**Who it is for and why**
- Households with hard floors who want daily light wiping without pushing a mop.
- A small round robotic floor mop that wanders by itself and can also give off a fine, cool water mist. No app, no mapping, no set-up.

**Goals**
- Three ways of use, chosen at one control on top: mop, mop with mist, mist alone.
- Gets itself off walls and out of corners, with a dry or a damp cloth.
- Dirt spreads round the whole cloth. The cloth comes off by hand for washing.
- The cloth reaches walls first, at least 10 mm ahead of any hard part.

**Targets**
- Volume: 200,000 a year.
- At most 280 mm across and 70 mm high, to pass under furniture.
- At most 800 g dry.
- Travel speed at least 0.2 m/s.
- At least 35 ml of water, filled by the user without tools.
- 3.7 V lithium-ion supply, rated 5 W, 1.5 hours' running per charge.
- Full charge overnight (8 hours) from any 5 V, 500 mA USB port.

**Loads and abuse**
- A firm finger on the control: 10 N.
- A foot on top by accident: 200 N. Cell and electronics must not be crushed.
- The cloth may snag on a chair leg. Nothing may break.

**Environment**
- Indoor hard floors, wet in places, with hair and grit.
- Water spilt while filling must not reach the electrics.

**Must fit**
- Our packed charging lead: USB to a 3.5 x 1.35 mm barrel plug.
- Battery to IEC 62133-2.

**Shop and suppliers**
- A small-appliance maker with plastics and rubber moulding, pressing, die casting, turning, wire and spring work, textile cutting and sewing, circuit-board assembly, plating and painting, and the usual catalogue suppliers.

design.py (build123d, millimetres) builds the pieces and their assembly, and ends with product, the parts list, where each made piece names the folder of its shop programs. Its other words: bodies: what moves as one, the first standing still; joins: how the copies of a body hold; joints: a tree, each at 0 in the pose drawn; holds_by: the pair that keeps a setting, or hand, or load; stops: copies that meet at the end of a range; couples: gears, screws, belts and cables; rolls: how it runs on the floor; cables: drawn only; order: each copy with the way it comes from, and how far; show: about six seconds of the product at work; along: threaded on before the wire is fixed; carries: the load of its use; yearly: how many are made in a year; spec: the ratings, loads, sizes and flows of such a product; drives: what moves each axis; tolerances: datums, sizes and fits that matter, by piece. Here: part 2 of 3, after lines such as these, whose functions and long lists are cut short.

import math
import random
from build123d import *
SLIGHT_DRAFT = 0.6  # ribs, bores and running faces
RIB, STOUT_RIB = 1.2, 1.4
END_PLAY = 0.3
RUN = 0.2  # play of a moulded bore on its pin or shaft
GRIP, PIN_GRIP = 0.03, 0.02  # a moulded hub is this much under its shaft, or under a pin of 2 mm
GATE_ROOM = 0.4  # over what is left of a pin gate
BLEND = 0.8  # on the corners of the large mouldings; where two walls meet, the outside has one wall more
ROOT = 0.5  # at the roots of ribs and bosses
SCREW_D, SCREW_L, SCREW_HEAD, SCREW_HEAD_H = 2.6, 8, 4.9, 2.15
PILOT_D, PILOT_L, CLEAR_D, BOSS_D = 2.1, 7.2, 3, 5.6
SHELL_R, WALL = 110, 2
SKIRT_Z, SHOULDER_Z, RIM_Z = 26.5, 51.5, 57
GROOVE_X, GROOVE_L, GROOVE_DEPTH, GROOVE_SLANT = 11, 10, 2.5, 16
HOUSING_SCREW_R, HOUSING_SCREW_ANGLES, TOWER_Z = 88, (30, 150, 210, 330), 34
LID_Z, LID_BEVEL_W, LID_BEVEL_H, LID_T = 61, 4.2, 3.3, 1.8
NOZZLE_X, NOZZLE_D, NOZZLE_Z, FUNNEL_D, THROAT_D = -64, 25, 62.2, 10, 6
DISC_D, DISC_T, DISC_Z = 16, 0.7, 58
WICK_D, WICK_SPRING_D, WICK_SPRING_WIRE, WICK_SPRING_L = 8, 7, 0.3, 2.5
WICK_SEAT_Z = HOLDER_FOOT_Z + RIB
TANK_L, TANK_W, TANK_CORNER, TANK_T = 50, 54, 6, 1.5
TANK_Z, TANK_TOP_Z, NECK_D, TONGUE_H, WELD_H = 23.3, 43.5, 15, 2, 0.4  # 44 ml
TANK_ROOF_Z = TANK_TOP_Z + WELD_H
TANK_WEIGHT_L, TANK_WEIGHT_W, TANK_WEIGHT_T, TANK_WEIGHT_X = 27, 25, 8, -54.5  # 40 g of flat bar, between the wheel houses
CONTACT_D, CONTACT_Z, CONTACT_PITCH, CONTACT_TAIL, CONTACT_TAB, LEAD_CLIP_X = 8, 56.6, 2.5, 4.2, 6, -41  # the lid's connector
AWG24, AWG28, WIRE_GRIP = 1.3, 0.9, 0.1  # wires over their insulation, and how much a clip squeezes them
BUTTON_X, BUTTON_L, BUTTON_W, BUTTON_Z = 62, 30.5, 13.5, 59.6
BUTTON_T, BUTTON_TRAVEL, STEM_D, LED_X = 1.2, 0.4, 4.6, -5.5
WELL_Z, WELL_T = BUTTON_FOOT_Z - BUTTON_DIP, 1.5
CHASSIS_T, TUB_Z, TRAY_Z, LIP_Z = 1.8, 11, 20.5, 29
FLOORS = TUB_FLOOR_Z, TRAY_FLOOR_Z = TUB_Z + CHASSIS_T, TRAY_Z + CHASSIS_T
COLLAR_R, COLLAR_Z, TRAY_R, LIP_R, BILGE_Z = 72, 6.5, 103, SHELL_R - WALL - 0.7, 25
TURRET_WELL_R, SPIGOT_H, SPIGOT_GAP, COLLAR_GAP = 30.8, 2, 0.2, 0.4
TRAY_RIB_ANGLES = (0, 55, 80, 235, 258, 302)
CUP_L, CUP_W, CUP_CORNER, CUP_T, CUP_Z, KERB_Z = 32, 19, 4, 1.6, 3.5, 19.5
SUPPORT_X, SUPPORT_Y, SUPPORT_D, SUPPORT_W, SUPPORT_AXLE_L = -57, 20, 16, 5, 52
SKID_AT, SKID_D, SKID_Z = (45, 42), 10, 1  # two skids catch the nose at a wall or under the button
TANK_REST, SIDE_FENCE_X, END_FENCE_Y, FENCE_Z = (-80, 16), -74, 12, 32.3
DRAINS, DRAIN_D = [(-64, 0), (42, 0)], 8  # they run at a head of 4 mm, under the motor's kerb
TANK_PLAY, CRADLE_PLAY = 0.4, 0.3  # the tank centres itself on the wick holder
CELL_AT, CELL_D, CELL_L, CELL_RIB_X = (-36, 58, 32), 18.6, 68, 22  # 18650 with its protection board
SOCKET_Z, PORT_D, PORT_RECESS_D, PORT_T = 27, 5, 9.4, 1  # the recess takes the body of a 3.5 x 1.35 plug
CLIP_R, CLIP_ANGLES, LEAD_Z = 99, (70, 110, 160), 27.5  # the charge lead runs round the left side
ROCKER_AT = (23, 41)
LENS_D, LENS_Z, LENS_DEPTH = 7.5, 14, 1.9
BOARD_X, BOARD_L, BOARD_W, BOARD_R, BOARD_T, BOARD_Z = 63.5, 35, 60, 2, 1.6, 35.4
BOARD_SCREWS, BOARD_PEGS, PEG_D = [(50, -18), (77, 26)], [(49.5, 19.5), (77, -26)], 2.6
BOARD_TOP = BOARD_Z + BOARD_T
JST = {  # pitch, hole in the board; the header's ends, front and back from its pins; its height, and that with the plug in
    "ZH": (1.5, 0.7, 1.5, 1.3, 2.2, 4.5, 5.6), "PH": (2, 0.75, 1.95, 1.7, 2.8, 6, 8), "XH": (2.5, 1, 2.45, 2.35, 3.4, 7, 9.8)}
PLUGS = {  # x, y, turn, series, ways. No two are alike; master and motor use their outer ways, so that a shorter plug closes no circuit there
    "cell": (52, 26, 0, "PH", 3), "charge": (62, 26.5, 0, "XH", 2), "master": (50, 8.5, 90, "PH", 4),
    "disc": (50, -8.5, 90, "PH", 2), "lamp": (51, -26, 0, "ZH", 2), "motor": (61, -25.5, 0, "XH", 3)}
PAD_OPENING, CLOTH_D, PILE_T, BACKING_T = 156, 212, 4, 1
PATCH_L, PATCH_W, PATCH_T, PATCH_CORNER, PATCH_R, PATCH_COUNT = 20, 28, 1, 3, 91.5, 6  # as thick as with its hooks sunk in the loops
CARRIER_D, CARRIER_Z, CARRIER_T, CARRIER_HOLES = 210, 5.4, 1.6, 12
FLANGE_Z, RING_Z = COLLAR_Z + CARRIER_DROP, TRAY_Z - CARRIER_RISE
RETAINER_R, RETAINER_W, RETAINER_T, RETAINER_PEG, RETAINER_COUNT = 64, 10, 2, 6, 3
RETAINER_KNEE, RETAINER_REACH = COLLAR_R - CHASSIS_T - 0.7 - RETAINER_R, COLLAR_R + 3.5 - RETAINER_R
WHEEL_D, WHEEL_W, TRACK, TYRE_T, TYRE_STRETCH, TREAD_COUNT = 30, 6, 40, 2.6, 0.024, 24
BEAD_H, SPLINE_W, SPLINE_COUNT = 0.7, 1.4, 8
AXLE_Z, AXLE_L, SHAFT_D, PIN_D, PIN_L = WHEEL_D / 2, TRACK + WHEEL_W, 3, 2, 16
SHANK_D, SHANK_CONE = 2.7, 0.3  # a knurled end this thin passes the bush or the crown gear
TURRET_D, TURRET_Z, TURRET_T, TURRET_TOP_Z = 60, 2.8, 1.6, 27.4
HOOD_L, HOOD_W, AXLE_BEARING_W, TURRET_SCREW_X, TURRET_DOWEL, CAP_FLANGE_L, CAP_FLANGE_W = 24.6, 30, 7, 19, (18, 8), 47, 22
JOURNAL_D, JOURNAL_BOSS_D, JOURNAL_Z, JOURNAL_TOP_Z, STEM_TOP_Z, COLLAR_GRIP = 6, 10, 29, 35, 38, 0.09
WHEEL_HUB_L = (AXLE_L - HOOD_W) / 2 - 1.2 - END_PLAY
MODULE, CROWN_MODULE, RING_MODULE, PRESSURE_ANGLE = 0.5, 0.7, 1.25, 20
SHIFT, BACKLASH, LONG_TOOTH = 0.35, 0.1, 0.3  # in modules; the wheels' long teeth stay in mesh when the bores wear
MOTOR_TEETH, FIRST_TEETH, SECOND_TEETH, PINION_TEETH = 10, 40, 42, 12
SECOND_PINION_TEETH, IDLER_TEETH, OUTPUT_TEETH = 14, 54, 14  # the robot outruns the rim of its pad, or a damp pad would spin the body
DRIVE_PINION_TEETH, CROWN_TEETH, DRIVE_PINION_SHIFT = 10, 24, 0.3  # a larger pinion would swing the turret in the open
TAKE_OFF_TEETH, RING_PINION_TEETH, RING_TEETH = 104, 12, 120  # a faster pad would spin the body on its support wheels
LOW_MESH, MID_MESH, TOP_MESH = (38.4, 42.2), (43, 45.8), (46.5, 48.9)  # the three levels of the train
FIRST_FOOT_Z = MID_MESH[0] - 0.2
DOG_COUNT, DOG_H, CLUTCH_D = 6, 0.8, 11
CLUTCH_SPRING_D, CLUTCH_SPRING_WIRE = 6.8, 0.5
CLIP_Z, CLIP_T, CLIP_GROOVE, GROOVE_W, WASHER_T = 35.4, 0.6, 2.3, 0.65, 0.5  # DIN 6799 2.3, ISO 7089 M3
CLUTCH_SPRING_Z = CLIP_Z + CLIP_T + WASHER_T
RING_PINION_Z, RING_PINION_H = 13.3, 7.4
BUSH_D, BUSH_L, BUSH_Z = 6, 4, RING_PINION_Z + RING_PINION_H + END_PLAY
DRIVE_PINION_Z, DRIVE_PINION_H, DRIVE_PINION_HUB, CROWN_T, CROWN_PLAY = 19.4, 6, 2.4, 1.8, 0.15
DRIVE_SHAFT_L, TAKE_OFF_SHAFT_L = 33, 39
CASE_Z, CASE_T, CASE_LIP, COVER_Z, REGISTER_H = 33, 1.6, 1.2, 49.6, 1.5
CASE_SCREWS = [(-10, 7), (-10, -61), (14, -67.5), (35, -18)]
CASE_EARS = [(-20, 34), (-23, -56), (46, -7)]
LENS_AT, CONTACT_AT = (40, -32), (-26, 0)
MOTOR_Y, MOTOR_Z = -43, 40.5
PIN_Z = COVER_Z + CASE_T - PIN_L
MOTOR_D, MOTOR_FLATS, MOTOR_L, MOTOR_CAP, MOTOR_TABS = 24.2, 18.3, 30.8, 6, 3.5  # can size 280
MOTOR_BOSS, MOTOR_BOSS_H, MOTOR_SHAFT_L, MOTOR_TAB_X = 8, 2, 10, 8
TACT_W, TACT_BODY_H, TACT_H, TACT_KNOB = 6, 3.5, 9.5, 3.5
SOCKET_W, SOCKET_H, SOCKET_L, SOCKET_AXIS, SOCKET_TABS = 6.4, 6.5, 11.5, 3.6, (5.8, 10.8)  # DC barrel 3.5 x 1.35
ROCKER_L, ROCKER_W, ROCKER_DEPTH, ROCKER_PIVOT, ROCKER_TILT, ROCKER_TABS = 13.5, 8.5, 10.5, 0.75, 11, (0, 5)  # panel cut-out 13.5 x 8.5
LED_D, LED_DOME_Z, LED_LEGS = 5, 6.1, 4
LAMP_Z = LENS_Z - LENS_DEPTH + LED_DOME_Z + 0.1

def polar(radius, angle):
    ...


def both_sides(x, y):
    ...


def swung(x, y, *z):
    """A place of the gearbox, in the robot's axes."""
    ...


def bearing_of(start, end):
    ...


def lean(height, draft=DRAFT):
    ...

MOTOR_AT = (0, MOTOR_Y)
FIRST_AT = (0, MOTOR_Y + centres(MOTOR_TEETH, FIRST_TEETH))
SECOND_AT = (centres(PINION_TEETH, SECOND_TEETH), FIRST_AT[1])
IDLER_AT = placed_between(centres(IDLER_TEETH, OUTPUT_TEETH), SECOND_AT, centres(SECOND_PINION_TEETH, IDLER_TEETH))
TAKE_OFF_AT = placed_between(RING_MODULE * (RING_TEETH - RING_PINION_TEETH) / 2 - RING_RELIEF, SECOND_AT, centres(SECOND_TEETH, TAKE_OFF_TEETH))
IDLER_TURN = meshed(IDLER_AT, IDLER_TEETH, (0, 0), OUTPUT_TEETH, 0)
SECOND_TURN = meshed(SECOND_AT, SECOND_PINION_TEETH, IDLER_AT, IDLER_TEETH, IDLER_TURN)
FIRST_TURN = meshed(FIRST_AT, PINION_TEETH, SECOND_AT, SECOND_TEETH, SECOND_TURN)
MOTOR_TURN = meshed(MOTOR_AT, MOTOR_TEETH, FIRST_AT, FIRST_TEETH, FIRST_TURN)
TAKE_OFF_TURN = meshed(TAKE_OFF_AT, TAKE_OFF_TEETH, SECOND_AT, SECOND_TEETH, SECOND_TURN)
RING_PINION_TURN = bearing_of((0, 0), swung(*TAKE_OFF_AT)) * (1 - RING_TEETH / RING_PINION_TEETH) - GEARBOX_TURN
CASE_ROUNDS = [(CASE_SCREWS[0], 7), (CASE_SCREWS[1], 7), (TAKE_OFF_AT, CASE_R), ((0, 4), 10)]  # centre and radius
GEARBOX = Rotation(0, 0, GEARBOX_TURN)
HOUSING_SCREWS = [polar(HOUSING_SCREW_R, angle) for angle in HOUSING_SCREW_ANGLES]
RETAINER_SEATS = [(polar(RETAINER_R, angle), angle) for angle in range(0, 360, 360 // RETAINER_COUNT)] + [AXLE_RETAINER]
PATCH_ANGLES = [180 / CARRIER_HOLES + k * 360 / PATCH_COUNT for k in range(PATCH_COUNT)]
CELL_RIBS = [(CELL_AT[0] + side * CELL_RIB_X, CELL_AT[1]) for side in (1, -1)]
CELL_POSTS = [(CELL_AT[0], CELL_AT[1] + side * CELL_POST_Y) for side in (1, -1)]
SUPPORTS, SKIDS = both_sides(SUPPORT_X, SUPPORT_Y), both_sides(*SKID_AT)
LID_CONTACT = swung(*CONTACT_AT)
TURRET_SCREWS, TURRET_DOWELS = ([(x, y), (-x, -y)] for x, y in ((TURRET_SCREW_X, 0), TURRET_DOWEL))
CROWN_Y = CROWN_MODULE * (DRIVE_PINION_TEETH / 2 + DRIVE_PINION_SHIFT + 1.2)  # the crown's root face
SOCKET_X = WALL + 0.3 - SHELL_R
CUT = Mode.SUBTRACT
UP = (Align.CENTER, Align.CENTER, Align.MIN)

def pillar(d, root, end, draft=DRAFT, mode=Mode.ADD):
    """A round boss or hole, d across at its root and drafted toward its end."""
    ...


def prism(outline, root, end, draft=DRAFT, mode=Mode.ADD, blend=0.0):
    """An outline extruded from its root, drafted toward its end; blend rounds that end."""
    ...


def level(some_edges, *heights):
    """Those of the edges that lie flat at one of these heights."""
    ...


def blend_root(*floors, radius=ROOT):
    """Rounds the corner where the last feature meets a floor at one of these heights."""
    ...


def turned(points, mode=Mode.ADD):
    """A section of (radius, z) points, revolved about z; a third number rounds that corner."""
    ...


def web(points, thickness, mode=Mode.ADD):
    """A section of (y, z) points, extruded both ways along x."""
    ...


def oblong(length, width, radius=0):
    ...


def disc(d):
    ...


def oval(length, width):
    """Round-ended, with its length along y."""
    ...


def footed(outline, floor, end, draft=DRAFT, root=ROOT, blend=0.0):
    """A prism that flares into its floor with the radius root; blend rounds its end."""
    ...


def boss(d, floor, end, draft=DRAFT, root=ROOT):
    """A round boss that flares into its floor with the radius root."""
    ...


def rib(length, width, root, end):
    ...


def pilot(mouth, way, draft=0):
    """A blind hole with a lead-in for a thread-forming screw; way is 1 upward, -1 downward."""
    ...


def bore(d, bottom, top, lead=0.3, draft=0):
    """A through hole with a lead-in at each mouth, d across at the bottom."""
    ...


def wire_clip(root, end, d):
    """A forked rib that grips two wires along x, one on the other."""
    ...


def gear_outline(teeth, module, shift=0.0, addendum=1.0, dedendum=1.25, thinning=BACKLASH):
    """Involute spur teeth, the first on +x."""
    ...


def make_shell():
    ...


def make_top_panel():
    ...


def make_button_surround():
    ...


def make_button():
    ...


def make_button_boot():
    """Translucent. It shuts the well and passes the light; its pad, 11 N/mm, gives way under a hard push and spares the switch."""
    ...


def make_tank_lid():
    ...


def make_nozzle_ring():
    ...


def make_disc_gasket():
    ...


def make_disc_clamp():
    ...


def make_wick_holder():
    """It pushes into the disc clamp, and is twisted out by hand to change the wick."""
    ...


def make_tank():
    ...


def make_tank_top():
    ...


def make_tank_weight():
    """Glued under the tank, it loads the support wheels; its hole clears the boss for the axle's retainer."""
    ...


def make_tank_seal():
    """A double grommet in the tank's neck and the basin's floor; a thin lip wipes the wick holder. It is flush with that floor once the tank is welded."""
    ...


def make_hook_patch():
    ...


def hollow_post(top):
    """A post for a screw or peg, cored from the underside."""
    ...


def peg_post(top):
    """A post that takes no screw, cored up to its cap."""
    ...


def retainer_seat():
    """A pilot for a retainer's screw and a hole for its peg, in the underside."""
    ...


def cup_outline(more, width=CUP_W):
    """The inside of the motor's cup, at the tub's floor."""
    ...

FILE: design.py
def make_chassis():
    cell_x, cell_y, cell_z = CELL_AT
    axle, cheek, cradle = SUPPORT_D / 2, SUPPORT_W / 2 + 0.4, SOCKET_X + sum(SOCKET_TABS) / 2
    inside, outside, flare = CHASSIS_T / 2, 1.5 * CHASSIS_T, lean(KERB_Z - TUB_FLOOR_Z)
    with BuildPart() as chassis:
        turned([(0, TUB_Z), (COLLAR_R - 1.6, TUB_Z, inside), (COLLAR_R - 1.5, COLLAR_Z), (COLLAR_R + 2, COLLAR_Z),
                (COLLAR_R + 2, TRAY_Z - 1), (TRAY_R + 1, TRAY_Z - 1), (TRAY_R + 1, TRAY_Z),
                (LIP_R, BILGE_Z), (LIP_R - lean(LIP_Z - BILGE_Z), LIP_Z),
                (LIP_R - CHASSIS_T + lean(LIP_Z - BILGE_Z), LIP_Z), (LIP_R - CHASSIS_T, BILGE_Z + 0.7, BLEND), (TRAY_R - 0.8, TRAY_FLOOR_Z, BLEND),
                (COLLAR_R - CHASSIS_T + lean(TRAY_Z - TUB_Z), TRAY_FLOOR_Z, outside), (COLLAR_R - CHASSIS_T, TUB_FLOOR_Z, BLEND), (0, TUB_FLOOR_Z)])
        with Locations(GEARBOX), Locations((0, MOTOR_Y + CUP_W / 2)):  # a kerb from the turret well round the motor keeps spills out of its cup
            prism(cup_outline(CUP_T, width=2 * CUP_W), TUB_FLOOR_Z, KERB_Z)
            blend_root(TUB_FLOOR_Z, radius=BLEND)
            prism(cup_outline(flare, width=2 * CUP_W), KERB_Z, TUB_FLOOR_Z, mode=CUT)
        boss(2 * (TURRET_WELL_R + CHASSIS_T + lean(CASE_Z - TUB_FLOOR_Z)), TUB_FLOOR_Z, CASE_Z, root=inside)
        with Locations(*[Location(polar((COLLAR_R + TRAY_R) / 2 + 2.5, angle), angle) for angle in TRAY_RIB_ANGLES]):
            rib(TRAY_R - COLLAR_R, RIB, TRAY_Z + 1.5, BILGE_Z)
        blend_root(TRAY_FLOOR_Z)
        with Locations(*HOUSING_SCREWS):
            boss(SCREW_HEAD + 1.5 + 2 * CHASSIS_T, TRAY_FLOOR_Z, TOWER_Z, root=inside)
            prism(disc(SCREW_HEAD + 1.5), TRAY_Z - 1, TOWER_Z - CHASSIS_T, mode=CUT, blend=ROOT)
            pillar(CLEAR_D, TOWER_Z - CHASSIS_T, TOWER_Z, 0, CUT)
        with Locations(GEARBOX), Locations(*CASE_EARS):
            hollow_post(CASE_Z)
            pilot(CASE_Z, -1)
        with Locations(*BOARD_SCREWS):
            hollow_post(BOARD_Z)
            pilot(BOARD_Z, -1)
        with Locations(*BOARD_PEGS):
            peg_post(BOARD_Z)
            pillar(PEG_D, BOARD_Z, BOARD_TOP + 1, 2)
        with Locations(*CELL_POSTS):
            peg_post(TOWER_Z)
        with Locations(*[Location(place, angle) for place, angle in RETAINER_SEATS]):
            retainer_seat()
        with Locations(*SKIDS):  # hollow, and drained
            turned([(0, SKID_Z), (SKID_D / 2, SKID_Z, 3), (SKID_D / 2 + 0.5, TUB_Z), (0, TUB_Z)])
            blend_root(TUB_Z, radius=BLEND)
            turned([(0, SKID_Z + CUP_T), (SKID_D / 2 - CUP_T, SKID_Z + CUP_T, 1.5), (SKID_D / 2 + 0.5 - CUP_T, TUB_FLOOR_Z), (0, TUB_FLOOR_Z)], CUT)
            blend_root(TUB_FLOOR_Z, radius=BLEND + CUP_T)
            pillar(2.5, SKID_Z, SKID_Z + CUP_T, 0, CUT)
        with Locations(*SUPPORTS):  # wheel houses; the tank stands on them
            footed(oblong(SUPPORT_D + 2.4 + 2 * CHASSIS_T, 2 * cheek + 0.6 + 2 * CHASSIS_T, 3), TUB_FLOOR_Z, TANK_Z, root=inside, blend=outside)
            prism(oblong(SUPPORT_D + 2.4, 2 * (cheek + 0.3 + lean(inside)), 1.2), TUB_Z - inside, TANK_Z - CHASSIS_T, mode=CUT, blend=inside)
        with Locations(*both_sides(*TANK_REST)):
            rib(10, RIB, TRAY_FLOOR_Z, TANK_Z)
        blend_root(*FLOORS)
        with Locations(*both_sides(SIDE_FENCE_X, TANK_W / 2 + 2 + TANK_PLAY)):  # fences round the tank
            rib(STOUT_RIB, 4.2, TRAY_FLOOR_Z, FENCE_Z)
        blend_root(*FLOORS)
        with Locations(*[place for end in (1, -1) for place in both_sides(NOZZLE_X + end * (TANK_L / 2 + 1.5 + TANK_PLAY), END_FENCE_Y)]):
            rib(3.2, 1.6, TUB_FLOOR_Z, FENCE_Z)
        blend_root(*FLOORS)
        for place, floor in zip(CELL_RIBS, FLOORS):  # cradle for the 18650 cell
            with Locations(place):
                rib(1.6, CELL_D + 5, floor - 0.5, cell_z - 1)
            blend_root(floor)
        with Locations(Location(CELL_AT, (0, 90, 0))):
            Cylinder(CELL_D / 2, CELL_L, mode=CUT)
        with Locations(*[(cell_x + side * (CELL_L / 2 + CRADLE_PLAY + 4.5), cell_y - inward) for side in (1, -1) for inward in (1, 5)]):
            rib(9, 1.6, TUB_FLOOR_Z, cell_z - 1)
        blend_root(*FLOORS)
        with Locations(*both_sides(cradle, SOCKET_W / 2 + STOUT_RIB)):  # cradle for the charge socket
            rib(STOUT_RIB, 2.4, TRAY_FLOOR_Z, SOCKET_Z + 4)
        with Locations((cradle, 0)):
            rib(RIB, SOCKET_W + 1, TRAY_FLOOR_Z, SOCKET_Z)
        with Locations(*both_sides(SOCKET_X + SOCKET_L + 3.1, 1.8)):  # take the push of the plug
            rib(6, STOUT_RIB, TRAY_FLOOR_Z, SOCKET_Z + 5)
        blend_root(*FLOORS)
        with Locations((-LIP_R + 1, 0)):
            prism(oblong(4, SOCKET_W + 0.4), LIP_Z, SOCKET_Z, 0, CUT)
        with Locations(*both_sides(GROOVE_X + GROOVE_L / 2, LIP_R)):  # room for the shell's grooves
            prism(oblong(GROOVE_L + 8, 12), LIP_Z, SKIRT_Z - 0.3, 0, CUT)
        for angle in CLIP_ANGLES:
            with Locations(Location((*polar(CLIP_R, angle), 0), (0, 0, angle + 90))):
                wire_clip(TRAY_FLOOR_Z, LEAD_Z + 3, AWG24)
        with Locations(swung(*LENS_AT)):
            boss(LENS_D + 2 * CHASSIS_T, TUB_FLOOR_Z, LENS_Z)
            bore(LENS_D - 2 * GRIP, TUB_Z, LENS_Z)
        with Locations(ROCKER_AT):
            prism(oblong(ROCKER_L + 0.2, ROCKER_W), TUB_Z, TUB_FLOOR_Z, 0, CUT)
        with Locations(*DRAINS):
            pillar(DRAIN_D, TUB_Z, TUB_FLOOR_Z, 0, CUT)
        turned([(COLLAR_R - 0.3, COLLAR_Z), (COLLAR_R, COLLAR_Z + 0.3), (COLLAR_R + lean(TRAY_Z - COLLAR_Z, SLIGHT_DRAFT), TRAY_Z, inside),
                (TRAY_R, TRAY_Z), (LIP_R, BILGE_Z), (SHELL_R, BILGE_Z), (SHELL_R, COLLAR_Z)], CUT)  # the carrier's collar, and the tray's underside
        seat = CASE_Z - SPIGOT_H - 0.5  # the well's mouth takes the gearbox's spigot
        turned([(0, TUB_Z), (TURRET_WELL_R + lean(seat - TUB_Z), TUB_Z), (TURRET_WELL_R, seat), (TURRET_WELL_R, CASE_Z - 0.4), (TURRET_WELL_R + 0.4, CASE_Z),
                (0, CASE_Z)], CUT)
        with Locations(swung(*TAKE_OFF_AT)):  # window for the ring pinion
            pillar(RING_MODULE * (RING_PINION_TEETH + 2 + 2 * SHIFT) + 2.2, TRAY_FLOOR_Z, TUB_FLOOR_Z, mode=CUT)
        with Locations(GEARBOX), Locations(MOTOR_AT):  # motor cup, with two ledges under the end cap
            prism(cup_outline(CUP_T), TUB_Z, CUP_Z, blend=BLEND + CUP_T)
            blend_root(TUB_Z, radius=BLEND - 0.1)  # it ends short of the turret well
            prism(cup_outline(flare), KERB_Z, CUP_Z + CUP_T, mode=CUT, blend=BLEND)
            with Locations(*both_sides(0, CUP_W / 2 - 2)):
                rib(RIB, 4.4, CUP_Z + CUP_T, MOTOR_Z - MOTOR_L - CRADLE_PLAY)
            pillar(5, CUP_Z, CUP_Z + CUP_T, 0, CUT)  # drain, midway between the motor's tabs
        slot = (PIN_D + RUN) / 2
        with Locations(*[Location((x, y + side * (cheek + 1.2)), 90) for x, y in SUPPORTS for side in (1, -1)]):  # forks for the support axle
            rib(1.8, PIN_D + 3.6, TUB_Z, axle - 1.5)
            web([(-slot, axle + PIN_D / 2), (-slot, axle - 1), (-slot - 0.4, axle - 1.5), (slot + 0.4, axle - 1.5), (slot, axle - 1), (slot, axle + PIN_D / 2)], 2, CUT)
        with Locations(*both_sides(SUPPORT_X, SUPPORT_AXLE_L / 2 + END_PLAY + RIB / 2)):  # and a stop beyond each end
            rib(3, RIB, TUB_Z, axle - 1.5)
    return chassis.part


def make_pad_carrier():
    rim, plate, pitch = CARRIER_D / 2, CARRIER_Z + CARRIER_T, RING_MODULE * RING_TEETH / 2
    flange, hub, bearing = FLANGE_Z + CARRIER_T, pitch + 2, COLLAR_R + COLLAR_GAP
    tips, foot = pitch - (1 - SHIFT) * RING_MODULE, CARRIER_T / 4
    teeth = gear_outline(RING_TEETH, RING_MODULE, SHIFT, 1.4, 1.9, -2 * BACKLASH)  # the flanks run on past the tips
    tooth_gap = Face(Wire(teeth.edges().sort_by_distance((hub, 0, 0))[:3]).close())
    with BuildPart() as carrier:
        turned([(bearing, FLANGE_Z), (hub, FLANGE_Z, BLEND), (hub + lean(FLANGE_Z - CARRIER_Z), CARRIER_Z, BLEND + CARRIER_T), (rim - 1.5, CARRIER_Z), (rim, plate),
                (rim - lean(3.5), plate + 3.5), (rim - 1.4, plate + 3.5), (rim - 1.5, plate, 1.5 * BLEND), (hub + 1.7, plate, BLEND), (hub + 1.7 - lean(RING_Z - plate), RING_Z),
                (tips, RING_Z), (tips - lean(RING_Z - flange, SLIGHT_DRAFT), flange, foot), (bearing + 0.4, flange), (bearing, flange - 0.4)])
        with PolarLocations((hub + rim) / 2, CARRIER_HOLES, 180 / CARRIER_HOLES):
            rib(rim - hub - 2, RIB, plate, plate + 3)
        blend_root(plate)
        with PolarLocations(HOUSING_SCREW_R, CARRIER_HOLES):  # air the pad, and pass a driver to the housing screws
            pillar(12, CARRIER_Z, plate, 0, CUT)
        with PolarLocations(PATCH_R, PATCH_COUNT, PATCH_ANGLES[0]):  # the patches are sunk, so that the whole plate comes down on the cloth
            prism(oblong(PATCH_L + 1, PATCH_W + 1, PATCH_CORNER + 0.5), CARRIER_Z, PILE_T + BACKING_T + PATCH_T, 0, CUT, ROOT)
        with PolarLocations(0, RING_TEETH), Locations(from_below((0, 0), RING_Z)):
            prism(tooth_gap, 0, RING_Z - flange, SLIGHT_DRAFT, CUT, foot)
    return carrier.part


def make_retainer():
    """Cranked, so that its toe passes under the collar."""
    heel, toe = -RETAINER_PEG - 3, COLLAR_Z - TUB_Z
    knee, sole = RETAINER_KNEE - RETAINER_T, toe - RETAINER_T
    with BuildPart() as retainer:
        with BuildSketch(Plane.XZ):
            Polygon((heel, 0), (heel, -RETAINER_T), (knee - 0.2, -RETAINER_T), (knee, sole), (RETAINER_REACH, sole), (RETAINER_REACH, toe),
                    (RETAINER_KNEE, toe), (RETAINER_KNEE - 0.2, 0), align=None)
        extrude(amount=RETAINER_W / 2, both=True)
        with Locations(((heel + RETAINER_REACH) / 2, 0)):
            prism(oblong(RETAINER_REACH - heel, RETAINER_W, 3), sole, 0, mode=Mode.INTERSECT)
        pillar(CLEAR_D, -RETAINER_T, 0, 0, CUT)
        with Locations((-RETAINER_PEG, 0)):
            turned([(0, 0), (PEG_D / 2, 0), (PEG_D / 2, CHASSIS_T - 0.4), (PEG_D / 2 - 0.4, CHASSIS_T), (0, CHASSIS_T)])
    return retainer.part


def make_lamp_lens():
    outer, inner = LENS_D / 2, (LED_D + RUN) / 2
    with BuildPart() as lens:
        with BuildSketch(Plane.XZ):
            with BuildLine():
                Polyline((outer, -LENS_DEPTH), (outer, 0), (outer + 1, 0), (outer + 1, 1), (inner, 1), (inner, -LENS_DEPTH))
                RadiusArc((inner, -LENS_DEPTH), (0, -LENS_DEPTH - inner), inner)
                Line((0, -LENS_DEPTH - inner), (0, -LENS_DEPTH - outer))
                RadiusArc((0, -LENS_DEPTH - outer), (outer, -LENS_DEPTH), -outer)
            make_face()
        revolve(axis=Axis.Z)
    return lens.part


def make_board():
    with BuildPart() as board:
        with BuildSketch():
            RectangleRounded(BOARD_L, BOARD_W, BOARD_R)
            with Locations(*[(x - BOARD_X, y) for x, y in BOARD_SCREWS + BOARD_PEGS]):
                Circle((PEG_D + RUN) / 2, mode=CUT)
            for x, y, turn, series, ways in PLUGS.values():
                pitch, hole, *_ = JST[series]
                with Locations(Location((x - BOARD_X, y), turn)), GridLocations(pitch, 0, ways, 1):
                    Circle(hole / 2, mode=CUT)
        extrude(amount=BOARD_T)
    return board.part


# Gearbox

def case_outline(inset=0.0):
    """Tangents from round to round, as a belt would lie on them."""
    following = CASE_ROUNDS[1:] + CASE_ROUNDS[:1]
    normals = [bearing_of(a, b) - math.degrees(math.acos((r - s) / math.dist(a, b))) for (a, r), (b, s) in zip(CASE_ROUNDS, following)]
    with BuildSketch() as outline:
        with BuildLine():
            for k, ((centre, radius), (next_centre, next_radius)) in enumerate(zip(CASE_ROUNDS, following)):
                start, sweep = normals[k - 1], (normals[k] - normals[k - 1]) % 360
                arc = CenterArc(centre, radius - inset, start, sweep)
                Line(arc @ 1, Vector(next_centre) + Vector(polar(next_radius - inset, normals[k])))
        make_face()
    return outline.sketch


def motor_outline(more=0.0):
    with BuildSketch() as outline:
        Circle(MOTOR_D / 2 + more)
        Rectangle(2 * MOTOR_D, MOTOR_FLATS + 2 * more, mode=Mode.INTERSECT)
    return outline.sketch


def stem_d(z):
    """The turret's stem, which is drafted."""
    return JOURNAL_D - 2 * lean(z - TURRET_TOP_Z, SLIGHT_DRAFT)

def make_gearbox_case():
    floor, gear_pins = CASE_Z + CASE_T, [(FIRST_AT, FIRST_FOOT_Z), (SECOND_AT, LOW_MESH[0]), (IDLER_AT, LOW_MESH[0])]
    with BuildPart() as case:
        with BuildSketch(Plane.XY.offset(CASE_Z)):  # the floor roofs the turret well
            Circle(TURRET_WELL_R + CHASSIS_T)
            add(case_outline(-CASE_LIP))
            for ear in CASE_EARS:
                SlotCenterPoint((0.8 * ear[0], 0.8 * ear[1]), ear, 10)
            with Locations(*CASE_EARS):
                Circle(CLEAR_D / 2, mode=CUT)
        extrude(amount=CASE_T)
        prism(case_outline(), floor, COVER_Z, SLIGHT_DRAFT)
        blend_root(floor, radius=BLEND)
        prism(case_outline(CASE_T), COVER_Z, floor, SLIGHT_DRAFT, CUT, BLEND)
        spigot = TURRET_WELL_R - SPIGOT_GAP
        turned([(spigot, CASE_Z), (spigot, CASE_Z - SPIGOT_H + 0.5), (spigot - 0.5, CASE_Z - SPIGOT_H),
                (spigot - STOUT_RIB, CASE_Z - SPIGOT_H), (spigot - STOUT_RIB, CASE_Z)])
        blend_root(CASE_Z)
        boss(JOURNAL_BOSS_D, CASE_Z, JOURNAL_Z, root=BLEND)  # the turret's journal
        pillar(JOURNAL_BOSS_D, floor, JOURNAL_TOP_Z)
        bore(stem_d(JOURNAL_Z) + RUN, JOURNAL_Z, CASE_Z, draft=SLIGHT_DRAFT)  # short, so that the tilt goes to the cover and can't cock it
        pillar(JOURNAL_D + 1.2, JOURNAL_TOP_Z, CASE_Z, mode=CUT)
        with Locations(MOTOR_AT):  # the flats of the can key the motor, its boss is pressed in
            prism(motor_outline(0.15 + CASE_T), floor, MOTOR_Z + CASE_T, SLIGHT_DRAFT, blend=BLEND + CASE_T)
            blend_root(floor)
            prism(motor_outline(0.15), CASE_Z, MOTOR_Z, SLIGHT_DRAFT, CUT, BLEND)
            bore(MOTOR_BOSS - GRIP, MOTOR_Z, MOTOR_Z + CASE_T, 0.2)
        for at, seat in gear_pins:
            with Locations(at):
                top = seat - END_PLAY / 2
                boss(5, floor, top)
                turned([(0, top), (PIN_D / 2 + 0.25, top), ((PIN_D - PIN_GRIP) / 2, top - 0.3), ((PIN_D - PIN_GRIP) / 2, PIN_Z), (0, PIN_Z)], CUT)
        with Locations(TAKE_OFF_AT):
            top = CLIP_Z - END_PLAY
            boss(BUSH_D + 3.2, CASE_Z, BUSH_Z, root=BLEND)
            pillar(SHAFT_D + 4.2, floor, top)
            pillar(BUSH_D - GRIP, BUSH_Z, BUSH_Z + BUSH_L, 0, CUT)
            pillar(SHAFT_D + 1, top, BUSH_Z + BUSH_L, mode=CUT)
        with Locations(LENS_AT):  # a blade between the lamp's legs keeps lamp and lens in
            rib(5, CASE_T, CASE_Z, LAMP_Z + CRADLE_PLAY)
            blend_root(CASE_Z)
        with Locations(*CASE_SCREWS):
            boss(BOSS_D + 0.5, floor, COVER_Z)
            pilot(COVER_Z, -1, SLIGHT_DRAFT)
            pillar(3.2, CASE_Z, COVER_Z - PILOT_L - 1.6, mode=CUT)
    return case.part


def make_gearbox_cover():
    top, hubs = COVER_Z + CASE_T, MID_MESH[1] + GATE_ROOM
    with BuildPart() as cover:
        with BuildSketch(Plane.XY.offset(COVER_Z)):  # an ear carries the lid's connector
            add(case_outline())
            SlotCenterPoint((0.7 * CONTACT_AT[0], CONTACT_AT[1]), CONTACT_AT, CONTACT_D + 5)
        extrude(amount=CASE_T)
        with Locations(CONTACT_AT):
            bore(CONTACT_D - 2 * GRIP, COVER_Z, top, 0.2)
        prism(case_outline(CASE_T + 0.1), COVER_Z, COVER_Z - REGISTER_H, 3)  # register
        prism(case_outline(CASE_T + 1.2), COVER_Z - REGISTER_H, COVER_Z, 3, CUT)
        for at, mouth in ((FIRST_AT, COVER_Z), (SECOND_AT, hubs), (IDLER_AT, hubs)):  # blind seats trap the gear pins
            with Locations(at):
                pillar(PIN_D + 3, top, mouth)
                pillar(PIN_D + 3, top, top + 1.4)
                turned([(0, mouth), (PIN_D / 2 + 0.35, mouth), (PIN_D / 2 + 0.05, mouth + 0.3), (PIN_D / 2 + 0.05, top + RUN), (0, top + RUN)], CUT)
        with Locations((0, 0), TAKE_OFF_AT):
            pillar(SHAFT_D + 3.6, top, top + 1.6)
            bore(SHAFT_D + RUN, COVER_Z, top + 1.6)
        with Locations(MOTOR_AT, *CASE_SCREWS):
            pillar(CLEAR_D, COVER_Z, top, 0, CUT)
    return cover.part


def spur(teeth, shift, addendum=1.0):
    """Wheels, shifted inward, have long teeth; their mates have deep roots."""
    if shift < 0:
        return gear_outline(teeth, MODULE, shift, addendum + LONG_TOOTH)
    return gear_outline(teeth, MODULE, shift, addendum, 1.25 + LONG_TOOTH)


def gear_disc(teeth, shift, levels, hub_d):
    """A spur wheel with a rim, a hub, and a web sunk between them."""
    prism(spur(teeth, shift), *levels, 0)
    rim, sunk = MODULE * teeth / 2 - 2.2, levels[0] + 1.6
    turned([(hub_d / 2, levels[1]), (hub_d / 2 + 0.3, sunk), (rim - 0.3, sunk), (rim, levels[1])], CUT)


def make_motor_pinion():
    levels = TOP_MESH[0] - 2.5, COVER_Z - GATE_ROOM
    with BuildPart() as pinion:
        prism(spur(MOTOR_TEETH, SHIFT, 0.9), *levels, 0)
        bore(PIN_D - PIN_GRIP, *levels, 0.2)
    return pinion.part


def make_first_gear():
    foot, top = FIRST_FOOT_Z, COVER_Z - GATE_ROOM
    with BuildPart() as gear:
        gear_disc(FIRST_TEETH, -SHIFT, TOP_MESH, 5)
        prism(spur(PINION_TEETH, SHIFT), foot, TOP_MESH[0], 0)
        pillar(5, TOP_MESH[1], top, 0)
        bore(PIN_D + RUN, foot, top, 0.2)
    return gear.part


def make_second_gear():
    with BuildPart() as gear:
        gear_disc(SECOND_TEETH, -SHIFT, MID_MESH, 5)
        prism(spur(SECOND_PINION_TEETH, SHIFT), LOW_MESH[0], MID_MESH[0], 0)
        bore(PIN_D + RUN, LOW_MESH[0], MID_MESH[1], 0.2)
    return gear.part


def make_idler_gear():
    with BuildPart() as gear:
        gear_disc(IDLER_TEETH, -SHIFT, LOW_MESH, 5.2)
        pillar(5.2, LOW_MESH[1], MID_MESH[1])
        bore(PIN_D + RUN, LOW_MESH[0], MID_MESH[1], 0.2)
    return gear.part


def make_output_gear():
    with BuildPart() as gear:
        prism(spur(OUTPUT_TEETH, SHIFT), *LOW_MESH, 0)
        pillar(SHAFT_D + 2.6, LOW_MESH[1], MID_MESH[1])  # inside the roots of the teeth, clear of the idler
        bore(SHAFT_D - GRIP, LOW_MESH[0], MID_MESH[1])
    return gear.part


def dogs(root, way, start):
    """A ring of ramped clutch dogs on a face; way is 1 upward, -1 downward."""
    inner, outer = CLUTCH_D / 2 - 2, CLUTCH_D / 2 - 0.2
    half = [radius * math.tan(math.pi / DOG_COUNT / 2) - 0.08 for radius in (inner, outer)]
    ends = [Face(Wire.make_polygon([(x, -w - DOG_H / 2, root), (x, w + DOG_H / 2, root),
                                    (x, w - DOG_H / 2, root + way * DOG_H), (x, DOG_H / 2 - w, root + way * DOG_H)]))
            for x, w in zip((inner, outer), half)]
    dog = loft(ends, ruled=True, mode=Mode.PRIVATE)
    with PolarLocations(0, DOG_COUNT, start):
        add(dog)


def make_take_off_wheel():
    foot = MID_MESH[0] - 2.5
    with BuildPart() as wheel:
        gear_disc(TAKE_OFF_TEETH, SHIFT, MID_MESH, CLUTCH_D + 0.6)
        pillar(CLUTCH_SPRING_D - 2 * CLUTCH_SPRING_WIRE - 0.3, MID_MESH[0], foot)  # centres the spring
        dogs(MID_MESH[1], 1, 0)
        bore(SHAFT_D + RUN, foot, MID_MESH[1], 0.2)
    return wheel.part


def make_clutch_hub():
    face, top = MID_MESH[1] + DOG_H, COVER_Z - GATE_ROOM
    with BuildPart() as hub:
        pillar(CLUTCH_D + 0.6, face, top, 0)
        pillar(SHAFT_D + 3, face, MID_MESH[1] + 0.1, 0)
        dogs(face, -1, 180 / DOG_COUNT)
        bore(SHAFT_D - GRIP, MID_MESH[1] + 0.1, top, 0.2)
    return hub.part


def make_ring_pinion():
    with BuildPart() as pinion:
        prism(gear_outline(RING_PINION_TEETH, RING_MODULE, SHIFT, 1, 1.5), 0, RING_PINION_H, 0)
        hub, rim = SHAFT_D, RING_MODULE * RING_PINION_TEETH / 2 - 2.8
        turned([(hub, RING_PINION_H), (hub + 0.2, CROWN_T), (rim - 0.2, CROWN_T), (rim, RING_PINION_H)], CUT)
        bore(SHANK_D - GRIP, 0, RING_PINION_H)
    return pinion.part


def chamfered_rod(d, length, end=0.3):
    turned([(0, 0), (d / 2 - end, 0), (d / 2, end), (d / 2, length - end), (d / 2 - end, length), (0, length)])


def shaft_section(length, lower_shank=0.0, upper_shank=0.0, d=SHAFT_D, end=0.3):
    """The section of a chamfered shaft, with a thinner shank of this length at either end."""
    def tip(shank):
        radius = (SHANK_D if shank else d) / 2
        step = [(radius, shank - SHANK_CONE / 2), (d / 2, shank + SHANK_CONE / 2)] if shank else []
        return [(0, 0), (radius - end, 0), (radius, end), *step]

    return tip(lower_shank) + [(radius, length - z) for radius, z in reversed(tip(upper_shank))]


def make_drive_shaft():  # knurled under its two gears
    with BuildPart() as shaft:
        turned(shaft_section(DRIVE_SHAFT_L))
    return shaft.part


def make_take_off_shaft():  # knurled under the ring pinion and the clutch hub
    groove = CLIP_Z - RING_PINION_Z
    with BuildPart() as shaft:
        turned(shaft_section(TAKE_OFF_SHAFT_L, RING_PINION_H))
        turned([(CLIP_GROOVE / 2, groove), (SHAFT_D, groove), (SHAFT_D, groove + GROOVE_W), (CLIP_GROOVE / 2, groove + GROOVE_W)], CUT)
    return shaft.part


def make_axle():  # knurled under the wheels and the crown gear
    with BuildPart() as axle:
        turned(shaft_section(AXLE_L, WHEEL_HUB_L, WHEEL_HUB_L))
    return axle.part


def make_support_axle():
    with BuildPart() as axle:
        turned(shaft_section(SUPPORT_AXLE_L, d=PIN_D))
    return axle.part


def coil_spring(outer, wire, length):
    with BuildPart() as spring:
        turned([(outer / 2 - wire, 0), (outer / 2, 0), (outer / 2, length), (outer / 2 - wire, length)])
    return spring.part


def make_clutch_spring():
    return coil_spring(CLUTCH_SPRING_D, CLUTCH_SPRING_WIRE, MID_MESH[0] - CLUTCH_SPRING_Z)


def make_wick_spring():
    return coil_spring(WICK_SPRING_D, WICK_SPRING_WIRE, WICK_SPRING_L)


# Turret and wheels

def hood_outline(inset=0.0):
    """The box round the crown gear, at the turret's parting."""
    return oblong(HOOD_L + END_PLAY - 2 * inset, HOOD_W + END_PLAY - 2 * inset, 3 - inset)


def axle_bore():
    """Each half of the turret holds half of both axle bearings."""
    with Locations(Location((0, 0, AXLE_Z), (90, 0, 0))):
        Cylinder((SHAFT_D + RUN) / 2, HOOD_W + 3, mode=CUT)


def make_turret_pan():
    floor = TURRET_Z + TURRET_T
    with BuildPart() as pan:
        rim = TURRET_D / 2
        turned([(0, TURRET_Z), (rim - lean(9), TURRET_Z, 2 * BLEND + TURRET_T), (rim, AXLE_Z), (rim - 1.4, AXLE_Z), (rim - 1.7, floor, 2 * BLEND), (0, floor)])
        prism(hood_outline(), floor, AXLE_Z, SLIGHT_DRAFT)
        blend_root(floor, radius=BLEND)
        prism(hood_outline(TURRET_T), AXLE_Z, floor, SLIGHT_DRAFT, CUT, BLEND)
        with Locations(*TURRET_SCREWS):  # from below: pan and axle come off for cleaning
            boss(SCREW_HEAD + 1 + 2 * TURRET_T, floor, AXLE_Z, root=BLEND)
            prism(disc(SCREW_HEAD + 1), TURRET_Z, AXLE_Z - TURRET_T, mode=CUT, blend=ROOT / 2)
            pillar(CLEAR_D, AXLE_Z - TURRET_T, AXLE_Z, 0, CUT)
        with Locations(*TURRET_DOWELS):  # dowels for the cap
            boss(3.8, floor, AXLE_Z)
            turned([(0, AXLE_Z), (PEG_D / 2, AXLE_Z), (PEG_D / 2, AXLE_Z + TURRET_T), (PEG_D / 2 - 0.4, AXLE_Z + TURRET_T + 0.4), (0, AXLE_Z + TURRET_T + 0.4)])
        with Locations(*both_sides(0, TRACK / 2)):
            prism(oblong(WHEEL_D - 4, WHEEL_W + 1.4, 1), TURRET_Z, floor, 0, CUT)
        with Locations(*both_sides(0, HOOD_W / 2 - 0.4)):
            rib(AXLE_BEARING_W, 3.2, AXLE_Z, floor - 0.5)
        axle_bore()
    return pan.part


def make_turret_cap():
    roof = DRIVE_PINION_Z + DRIVE_PINION_H + GATE_ROOM
    with BuildPart() as cap:
        prism(hood_outline(), AXLE_Z, TURRET_TOP_Z, blend=BLEND + TURRET_T)
        prism(oblong(CAP_FLANGE_L, CAP_FLANGE_W, 4), AXLE_Z, AXLE_Z + TURRET_T, 0)
        fillet(level(cap.edges(), AXLE_Z + TURRET_T).filter_by(Axis.Y).sort_by(SortBy.LENGTH)[-2:], BLEND)
        prism(hood_outline(TURRET_T), AXLE_Z, roof, mode=CUT, blend=BLEND)
        with Locations(*both_sides(0, HOOD_W / 2 - 1.4)):
            prism(oblong(AXLE_BEARING_W, 1.2), roof, AXLE_Z, SLIGHT_DRAFT)
        with Locations(*both_sides(0, HOOD_W / 2 + 0.3)):
            prism(oblong(AXLE_BEARING_W, 1.8), AXLE_Z, AXLE_Z + 4.5)
        axle_bore()
        turned([(0, TURRET_TOP_Z), (JOURNAL_D / 2, TURRET_TOP_Z),
                (stem_d(STEM_TOP_Z) / 2, STEM_TOP_Z - 0.3), (stem_d(STEM_TOP_Z) / 2 - 0.3, STEM_TOP_Z), (0, STEM_TOP_Z)])
        blend_root(TURRET_TOP_Z, radius=RUN)  # as much as the thrust washer's bore leaves room for
        bore(SHAFT_D + RUN, roof, STEM_TOP_Z, 0.2)  # it bears on the drive shaft from end to end
        with Locations(*TURRET_SCREWS):
            boss(BOSS_D + 0.2, AXLE_Z + TURRET_T, AXLE_Z + PILOT_L + 1.4)
            pilot(AXLE_Z, 1)
        with Locations(TURRET_DOWELS[0]):  # one hole and one slot
            pillar(PEG_D + 0.1, AXLE_Z, AXLE_Z + TURRET_T, 0, CUT)
        with Locations(Location(TURRET_DOWELS[1], 90 + bearing_of(*TURRET_DOWELS))):
            prism(oval(PEG_D + 0.9, PEG_D + 0.1), AXLE_Z, AXLE_Z + TURRET_T, 0, CUT)
    return cap.part


def make_turret_collar():
    height = STEM_TOP_Z - JOURNAL_TOP_Z - RUN
    with BuildPart() as collar:
        pillar(JOURNAL_BOSS_D, 0, height, 0)
        bore(stem_d(STEM_TOP_Z - height) - COLLAR_GRIP, 0, height, draft=SLIGHT_DRAFT)
    return collar.part


def make_drive_pinion():
    with BuildPart() as pinion:
        prism(gear_outline(DRIVE_PINION_TEETH, CROWN_MODULE, DRIVE_PINION_SHIFT, 0.95, thinning=0.05), DRIVE_PINION_HUB, DRIVE_PINION_H, 0)
        pillar(SHAFT_D + 2.6, DRIVE_PINION_HUB, 0, 0)
        bore(SHAFT_D - GRIP, 0, DRIVE_PINION_H)
    return pinion.part


def make_crown_gear():
    """The teeth stand on z = 0, and grow more pointed toward the rim as the pinion's flanks ask."""
    pitch, height, back = CROWN_MODULE * CROWN_TEETH / 2, 1.45, HOOD_W / 2 - 2 - CROWN_PLAY - CROWN_Y
    sections = [(pitch - 0.2, 0.68, 0.32, 0.03), (pitch + 0.6, 1.04, 0.26, 0), (pitch + 1.7, 1.18, 0.14, -0.03)]  # radius, half width at root and at tip, lean
    with BuildPart() as crown:
        pillar(2 * pitch + 3.6, 0, -CROWN_T, 0)
        pillar(SHAFT_D + 3.8, -CROWN_T, -back)
        tooth = loft([Face(Wire.make_polygon([(x, -root, 0), (x, root, 0), (x + tilt, tip, height), (x + tilt, -tip, height)]))
                      for x, root, tip, tilt in sections], ruled=True, mode=Mode.PRIVATE)
        with PolarLocations(0, CROWN_TEETH):
            add(tooth)
        bore(SHAFT_D - GRIP, -back, 0)
    return crown.part


def wheel_centre(d, width, hole, hub_d, hub_l, splines=0):
    """A rim with a bead that keeps the tyre on and splines that drive it, a web and a hub; the hub runs on toward -z."""
    rim, half = d / 2 - TYRE_T, width / 2
    with BuildPart() as wheel:
        turned([(0, half), (hub_d / 2 - 0.1, half), (hub_d / 2, 0.8), (rim - 1.5, 0.8), (rim - 1.4, half), (rim, half),
                (rim, 0.8), (rim + BEAD_H - 0.02, 0.6), (rim + BEAD_H, 0), (rim + BEAD_H - 0.02, -0.6), (rim, -0.8),
                (rim, -half), (rim - 1.4, -half), (rim - 1.5, -0.8), (hub_d / 2, -0.8), (hub_d / 2 - 0.1, half - hub_l), (0, half - hub_l)])
        if splines:
            with PolarLocations(rim, splines):
                for end in (half, -half):
                    prism(oblong(2 * BEAD_H - 0.1, SPLINE_W), 0, end)
        bore(hole, half - hub_l, half)
    return wheel.part


def tyre(d, width, grooves=0, splines=0):
    """Drawn a little under its rim, so that it is stretched on."""
    seat, half = (d / 2 - TYRE_T) * (1 - TYRE_STRETCH), width / 2 - 0.1
    channel = seat + BEAD_H + 0.1
    with BuildPart() as ring:
        turned([(seat, half), (d / 2 - 0.6, half), (d / 2, half - 0.6), (d / 2, 0.6 - half), (d / 2 - 0.6, -half), (seat, -half),
                (seat, -0.85), (channel, -0.65), (channel, 0.65), (seat, 0.85)])
        if grooves:
            with PolarLocations(d / 2 + 0.15, grooves, 180 / grooves):
                Cylinder(0.6, width, mode=CUT)
        if splines:
            with PolarLocations(seat, splines):
                Box(2 * (BEAD_H + 0.2), SPLINE_W, width, mode=CUT)
    return ring.part


def make_drive_wheel():
    return wheel_centre(WHEEL_D, WHEEL_W, SHANK_D - GRIP, 6.8, WHEEL_HUB_L, SPLINE_COUNT)


def make_drive_tyre():
    return tyre(WHEEL_D, WHEEL_W, TREAD_COUNT, SPLINE_COUNT)


def make_support_wheel():
    return wheel_centre(SUPPORT_D, SUPPORT_W + 0.6, PIN_D + RUN, 4.8, SUPPORT_W + 0.6)


def make_support_tyre():
    return tyre(SUPPORT_D, SUPPORT_W)


# Bought parts

def make_screw():
    with BuildPart() as screw:
        turned([(0, -SCREW_L), (0.25, -SCREW_L), (SCREW_D / 2, 0.8 * SCREW_D - SCREW_L), (SCREW_D / 2, 0), (SCREW_HEAD / 2, 0),
                (SCREW_HEAD / 2, 1.2), (SCREW_HEAD / 3, SCREW_HEAD_H), (0, SCREW_HEAD_H)])
        for turn in (0, 90):
            with Locations(Rotation(0, 0, turn)):
                web([(-1.3, SCREW_HEAD_H), (-0.4, 0.7), (0.4, 0.7), (1.3, SCREW_HEAD_H)], 0.6, CUT)
    return screw.part


def make_gear_pin():
    with BuildPart() as pin:
        chamfered_rod(PIN_D, PIN_L, 0.2)
    return pin.part


def washer(hole, outside, thickness):
    with BuildPart() as ring:
        pillar(outside, 0, thickness, 0)
        pillar(hole, 0, thickness, 0, CUT)
    return ring.part


def make_bush():
    with BuildPart() as bush:
        chamfered_rod(BUSH_D, BUSH_L)
        bore(SHAFT_D + 0.04, 0, BUSH_L, 0.2)
    return bush.part


def make_clip():
    with BuildPart() as clip:
        with BuildSketch():
            Circle(3)
            Circle(CLIP_GROOVE / 2, mode=CUT)
            Polygon((0, -0.97), (1, -0.97), (3, -1.5), (3, 1.5), (1, 0.97), (0, 0.97), align=None, mode=CUT)
        extrude(amount=CLIP_T)
    return clip.part


def make_motor():
    with BuildPart() as motor:
        prism(motor_outline(), 0, MOTOR_CAP - MOTOR_L, 0)
        fillet(motor.edges().group_by(Axis.Z)[-1], 0.9)
        prism(motor_outline(-0.5), MOTOR_CAP - MOTOR_L, -MOTOR_L, 0)
        pillar(MOTOR_BOSS, 0, MOTOR_BOSS_H, 0)
        pillar(MOTOR_BOSS, -MOTOR_L, -MOTOR_L - MOTOR_TABS / 2, 0)
        pillar(PIN_D + 0.04, MOTOR_BOSS_H, -3, 0, CUT)
        with Locations(*[(side * MOTOR_TAB_X, 0, -MOTOR_L - MOTOR_TABS) for side in (1, -1)]):
            Box(0.4, 2.4, MOTOR_TABS, align=UP)
    return motor.part


def make_motor_shaft():
    with BuildPart() as shaft:
        pillar(PIN_D, -2.9, MOTOR_SHAFT_L, 0)
        chamfer(shaft.edges().group_by(Axis.Z)[-1], 0.2)
    return shaft.part


def make_cell():
    with BuildPart() as cell:
        Cylinder(CELL_D / 2, CELL_L)
        fillet(cell.edges().filter_by(GeomType.CIRCLE), 0.8)
    return cell.part


def make_mist_disc():
    with BuildPart() as disc:  # a perforated foil with a dimple, under a ceramic ring
        turned([(0, 0), (DISC_D / 2, 0), (DISC_D / 2, DISC_T), (WICK_D / 2, DISC_T), (WICK_D / 2, 0.2), (1.6, 0.2), (0.8, 0.6), (0, 0.6)])
    return disc.part


def make_wick():
    with BuildPart() as wick:
        pillar(WICK_D, 0, DISC_Z - WICK_SEAT_Z - WICK_SPRING_L, 0)
    return wick.part


def make_tact_switch():
    with BuildPart() as switch:
        Box(TACT_W, TACT_W, TACT_BODY_H, align=UP)
        pillar(TACT_KNOB + 0.2, TACT_BODY_H, TACT_BODY_H - 0.8 - BUTTON_TRAVEL, 0, CUT)
        with GridLocations(4.5, TACT_W + 1.5, 2, 2):
            Box(0.7, 1.5, 0.3, align=UP)
    return switch.part


def make_tact_plunger():
    with BuildPart() as plunger:
        pillar(TACT_KNOB, TACT_BODY_H - 0.8, TACT_H, 0)
        chamfer(plunger.edges().group_by(Axis.Z)[-1], 0.15)
    return plunger.part


def make_master_switch():
    with BuildPart() as housing:
        prism(oblong(ROCKER_L + 1.5, ROCKER_W + 2, 1), 0, 1.5, 0)
        prism(oblong(ROCKER_L - 0.3, ROCKER_W - 0.3), 0, -ROCKER_DEPTH, 0)
        for turn in (90, -90):  # snap wedges
            with Locations(Rotation(0, 0, turn)):
                web([(ROCKER_L / 2 - 0.2, -1.3), (ROCKER_L / 2 + 0.55, -2.1), (ROCKER_L / 2 - 0.2, -7)], 3.7)
        prism(oblong(ROCKER_L - 2.3, ROCKER_W - 1.7), 1.5, -4, 0, CUT)
        with Locations(Location((0, 0, ROCKER_PIVOT), (90, 0, 0))):
            Cylinder(0.65, ROCKER_W - 0.8, mode=CUT)
        with Locations(*[(x, 0, -ROCKER_DEPTH - 3) for x in ROCKER_TABS]):
            Box(0.8, 2.8, 6)
    return housing.part


def make_master_rocker():
    half, dip = ROCKER_L / 2 - 1.3, 1.05
    with BuildPart() as rocker:
        with BuildSketch(Plane.XZ):
            Circle(half)
            Polygon((0, dip), (-half, dip + lean(half, ROCKER_TILT)), (-half, -2), (half, -2), (half, dip + lean(half, ROCKER_TILT)),
                    align=None, mode=Mode.INTERSECT)
        extrude(amount=ROCKER_W / 2 - 1, both=True)
        Cylinder(0.6, ROCKER_W - 0.9, rotation=(90, 0, 0))
    return rocker.part


def make_charge_socket():
    """Its mouth lies on x = 0 and looks toward -x."""
    with BuildPart() as socket:
        Box(2.5, SOCKET_W, SOCKET_H, align=(Align.MIN, Align.CENTER, Align.MIN))
        Box(SOCKET_L, SOCKET_W, SOCKET_AXIS, align=(Align.MIN, Align.CENTER, Align.MIN))
        with Locations(Location((0, 0, SOCKET_AXIS), (0, 90, 0))):
            pillar(5.2, 0, SOCKET_L, 0)
            pillar(3.9, 0, 8.5, 0, CUT)
            pillar(1.3, 8.5, 1, 0)
        with Locations(*[(x, 0, -1.5) for x in SOCKET_TABS]):
            Box(0.3, 1.6, 3)
    return socket.part


def make_lamp():
    with BuildPart() as lamp:
        pillar(LED_D, 1, LED_DOME_Z, 0)
        with Locations((0, 0, LED_DOME_Z)):
            Sphere(LED_D / 2)
        pillar(LED_D + 0.8, 0, 1, 0)
        with GridLocations(2.54, 0, 2, 1):
            Box(0.5, 0.5, LED_LEGS, align=(Align.CENTER, Align.CENTER, Align.MAX))
    return lamp.part


def make_lid_connector():
    """Two sprung pins at their working height, 0.8 under free, over two solder cups; its flange stands on z = 0."""
    tips = CONTACT_Z - COVER_Z - CASE_T
    with BuildPart() as connector:
        pillar(CONTACT_D, -CASE_T, tips - 1.2, 0)
        chamfer(connector.edges(), 0.3)
        pillar(CONTACT_D + 1.6, 0, 1, 0)
        with Locations((0, 0), (0, CONTACT_PITCH)):
            pillar(1.2, -CONTACT_TAIL, tips, 0)
    return connector.part


def make_lid_target():
    """A spot and a ring for the pins on z = 0, with a solder tab to each."""
    with BuildPart() as target:
        pillar(CONTACT_D, 0, LID_Z - LID_T - CONTACT_Z, 0)
        chamfer(target.edges().group_by(Axis.Z)[-1], 0.3)
        with Locations(*[(1.5 - CONTACT_TAB, side * 0.8, DISC_Z - CONTACT_Z) for side in (1, -1)]):
            Box(3, 0.8, 0.3)
    return target.part


def header(name):
    """The upright JST header of a lead, with the slot that keys its plug."""
    *_, series, ways = PLUGS[name]
    pitch, hole, end, front, back, height, _ = JST[series]
    length = pitch * (ways - 1) + 2 * end
    with BuildPart() as socket:
        with Locations((0, (front - back) / 2)):
            prism(oblong(length, front + back), 0, height, 0)
            prism(oblong(length - 1, front + back - 1), height, 1.7, 0, CUT)
        with Locations((0, front - 0.2)):
            prism(oblong(pitch * (ways - 1.4), 1), height, 1.7, 0, CUT)
        with GridLocations(pitch, 0, ways, 1):
            pillar(hole - 0.15, 0, -3.4, 0)
    return socket.part


def plug(name):
    """The JST crimp housing of a lead, pushed home."""
    *_, series, ways = PLUGS[name]
    pitch, _, end, front, back, height, top = JST[series]
    length = pitch * (ways - 1) + 2 * end
    with BuildPart() as housing:
        with Locations((0, (front - back) / 2)):
            prism(oblong(length - 1, front + back - 0.96), 1.7, height, 0)
            prism(oblong(length - 0.1, front + back - 0.1), height, top, 0)
        with Locations((0, front - 0.3)):
            prism(oblong(pitch * (ways - 1.4) - 0.2, 0.5), 2.2, height, 0)
    return housing.part


def at(place, z=0.0, turn=0.0):
    return Location((*place[:2], z), (0, 0, turn))


def from_below(place, z):
    return Location((*place, z), (180, 0, 0))


def across(x, y, z, side=1):
    """A place whose z axis points along +y, or along -y if side is -1."""
    return Location((x, y, z), (-90 * side, 0, 0))


def plug_place(name):
    x, y, turn, *_ = PLUGS[name]
    return at((x, y), BOARD_TOP, turn)


def pin_at(name, pin):
    """Where a pin of a lead's header stands."""
    x, y, turn, series, ways = PLUGS[name]
    dx, dy = polar(JST[series][0] * (pin - (ways + 1) / 2), turn)
    return x + dx, y + dy


if __name__ == "__main__":
    screw, gear_pin = make_screw(), make_gear_pin()
    drive_wheel, drive_tyre, support_wheel, support_tyre = make_drive_wheel(), make_drive_tyre(), make_support_wheel(), make_support_tyre()
    retainer, hook_patch = make_retainer(), make_hook_patch()
    nozzle, button, rocker = (NOZZLE_X, 0), (BUTTON_X, 0), from_below(ROCKER_AT, TUB_Z)
    assembly = Compound(children=[
        Location() * make_chassis(),  # Chassis-1
        Location() * make_shell(),  # Shell-1
        Location() * make_top_panel(),  # Top panel-1
        at(button) * make_button_surround(),  # Button surround-1
        at(button) * make_button(),  # Button-1
        at(button, WELL_Z) * make_button_boot(),  # Button boot-1
        Location() * make_tank_lid(),  # Tank lid-1
        at(LID_CONTACT, CONTACT_Z) * make_lid_target(),  # Lid target-1
        at(LID_CONTACT, COVER_Z + CASE_T) * make_lid_connector(),  # Lid connector-1

        at(nozzle) * make_nozzle_ring(),  # Nozzle ring-1
        at(nozzle, DISC_Z) * make_disc_gasket(),  # Disc gasket-1
        at(nozzle, DISC_Z) * make_mist_disc(),  # Mist disc-1
        at(nozzle, WICK_SEAT_Z + WICK_SPRING_L) * make_wick(),  # Wick-1
        at(nozzle, WICK_SEAT_Z) * make_wick_spring(),  # Wick spring-1
        at(nozzle) * make_disc_clamp(),  # Disc clamp-1
        at(nozzle) * make_wick_holder(),  # Wick holder-1
        at(nozzle) * make_tank(),  # Tank-1
        at(nozzle) * make_tank_top(),  # Tank top-1
        at(nozzle, TANK_ROOF_Z) * make_tank_seal(),  # Tank seal-1
        at((TANK_WEIGHT_X, 0), TANK_Z - TANK_WEIGHT_T) * make_tank_weight(),  # Tank weight-1
        GEARBOX * make_gearbox_case(),  # Gearbox case-1
        GEARBOX * make_gearbox_cover(),  # Gearbox cover-1
        GEARBOX * at(MOTOR_AT, MOTOR_Z) * make_motor(),  # Motor-1
        GEARBOX * at(MOTOR_AT, MOTOR_Z) * make_motor_shaft(),  # Motor shaft-1
        GEARBOX * at(MOTOR_AT, 0, MOTOR_TURN) * make_motor_pinion(),  # Motor pinion-1
        GEARBOX * at(FIRST_AT, 0, FIRST_TURN) * make_first_gear(),  # First gear-1
        GEARBOX * at(SECOND_AT, 0, SECOND_TURN) * make_second_gear(),  # Second gear-1
        GEARBOX * at(IDLER_AT, 0, IDLER_TURN) * make_idler_gear(),  # Idler gear-1
        *[GEARBOX * at(place, PIN_Z) * gear_pin for place in (FIRST_AT, SECOND_AT, IDLER_AT)],  # Gear pin
        GEARBOX * make_output_gear(),  # Output gear-1
        at((0, 0), DRIVE_PINION_Z) * make_drive_shaft(),  # Drive shaft-1
        at((0, 0), DRIVE_PINION_Z, 90 + 180 / DRIVE_PINION_TEETH) * make_drive_pinion(),  # Drive pinion-1
        GEARBOX * at(TAKE_OFF_AT, BUSH_Z) * make_bush(),  # Take-off bush-1
        GEARBOX * at(TAKE_OFF_AT, RING_PINION_Z) * make_take_off_shaft(),  # Take-off shaft-1
        GEARBOX * at(TAKE_OFF_AT, 0, TAKE_OFF_TURN) * make_take_off_wheel(),  # Take-off wheel-1
        GEARBOX * at(TAKE_OFF_AT, 0, TAKE_OFF_TURN) * make_clutch_hub(),  # Clutch hub-1
        GEARBOX * at(TAKE_OFF_AT, CLUTCH_SPRING_Z) * make_clutch_spring(),  # Clutch spring-1
        GEARBOX * at(TAKE_OFF_AT, CLIP_Z + CLIP_T) * washer(3.2, 7, WASHER_T),  # Clutch washer-1
        GEARBOX * at(TAKE_OFF_AT, CLIP_Z) * make_clip(),  # Clutch clip-1
        GEARBOX * at(TAKE_OFF_AT, RING_PINION_Z + RING_PINION_H, RING_PINION_TURN) * Rotation(180, 0, 0) * make_ring_pinion(),  # Ring pinion-1
        Location() * make_turret_pan(),  # Turret pan-1
        Location() * make_turret_cap(),  # Turret cap-1
        at((0, 0), TURRET_TOP_Z) * washer(6.4, 12, JOURNAL_Z - TURRET_TOP_Z),  # Thrust washer-1
        at((0, 0), JOURNAL_TOP_Z + RUN) * make_turret_collar(),  # Turret collar-1
        across(0, -AXLE_L / 2, AXLE_Z) * make_axle(),  # Axle-1
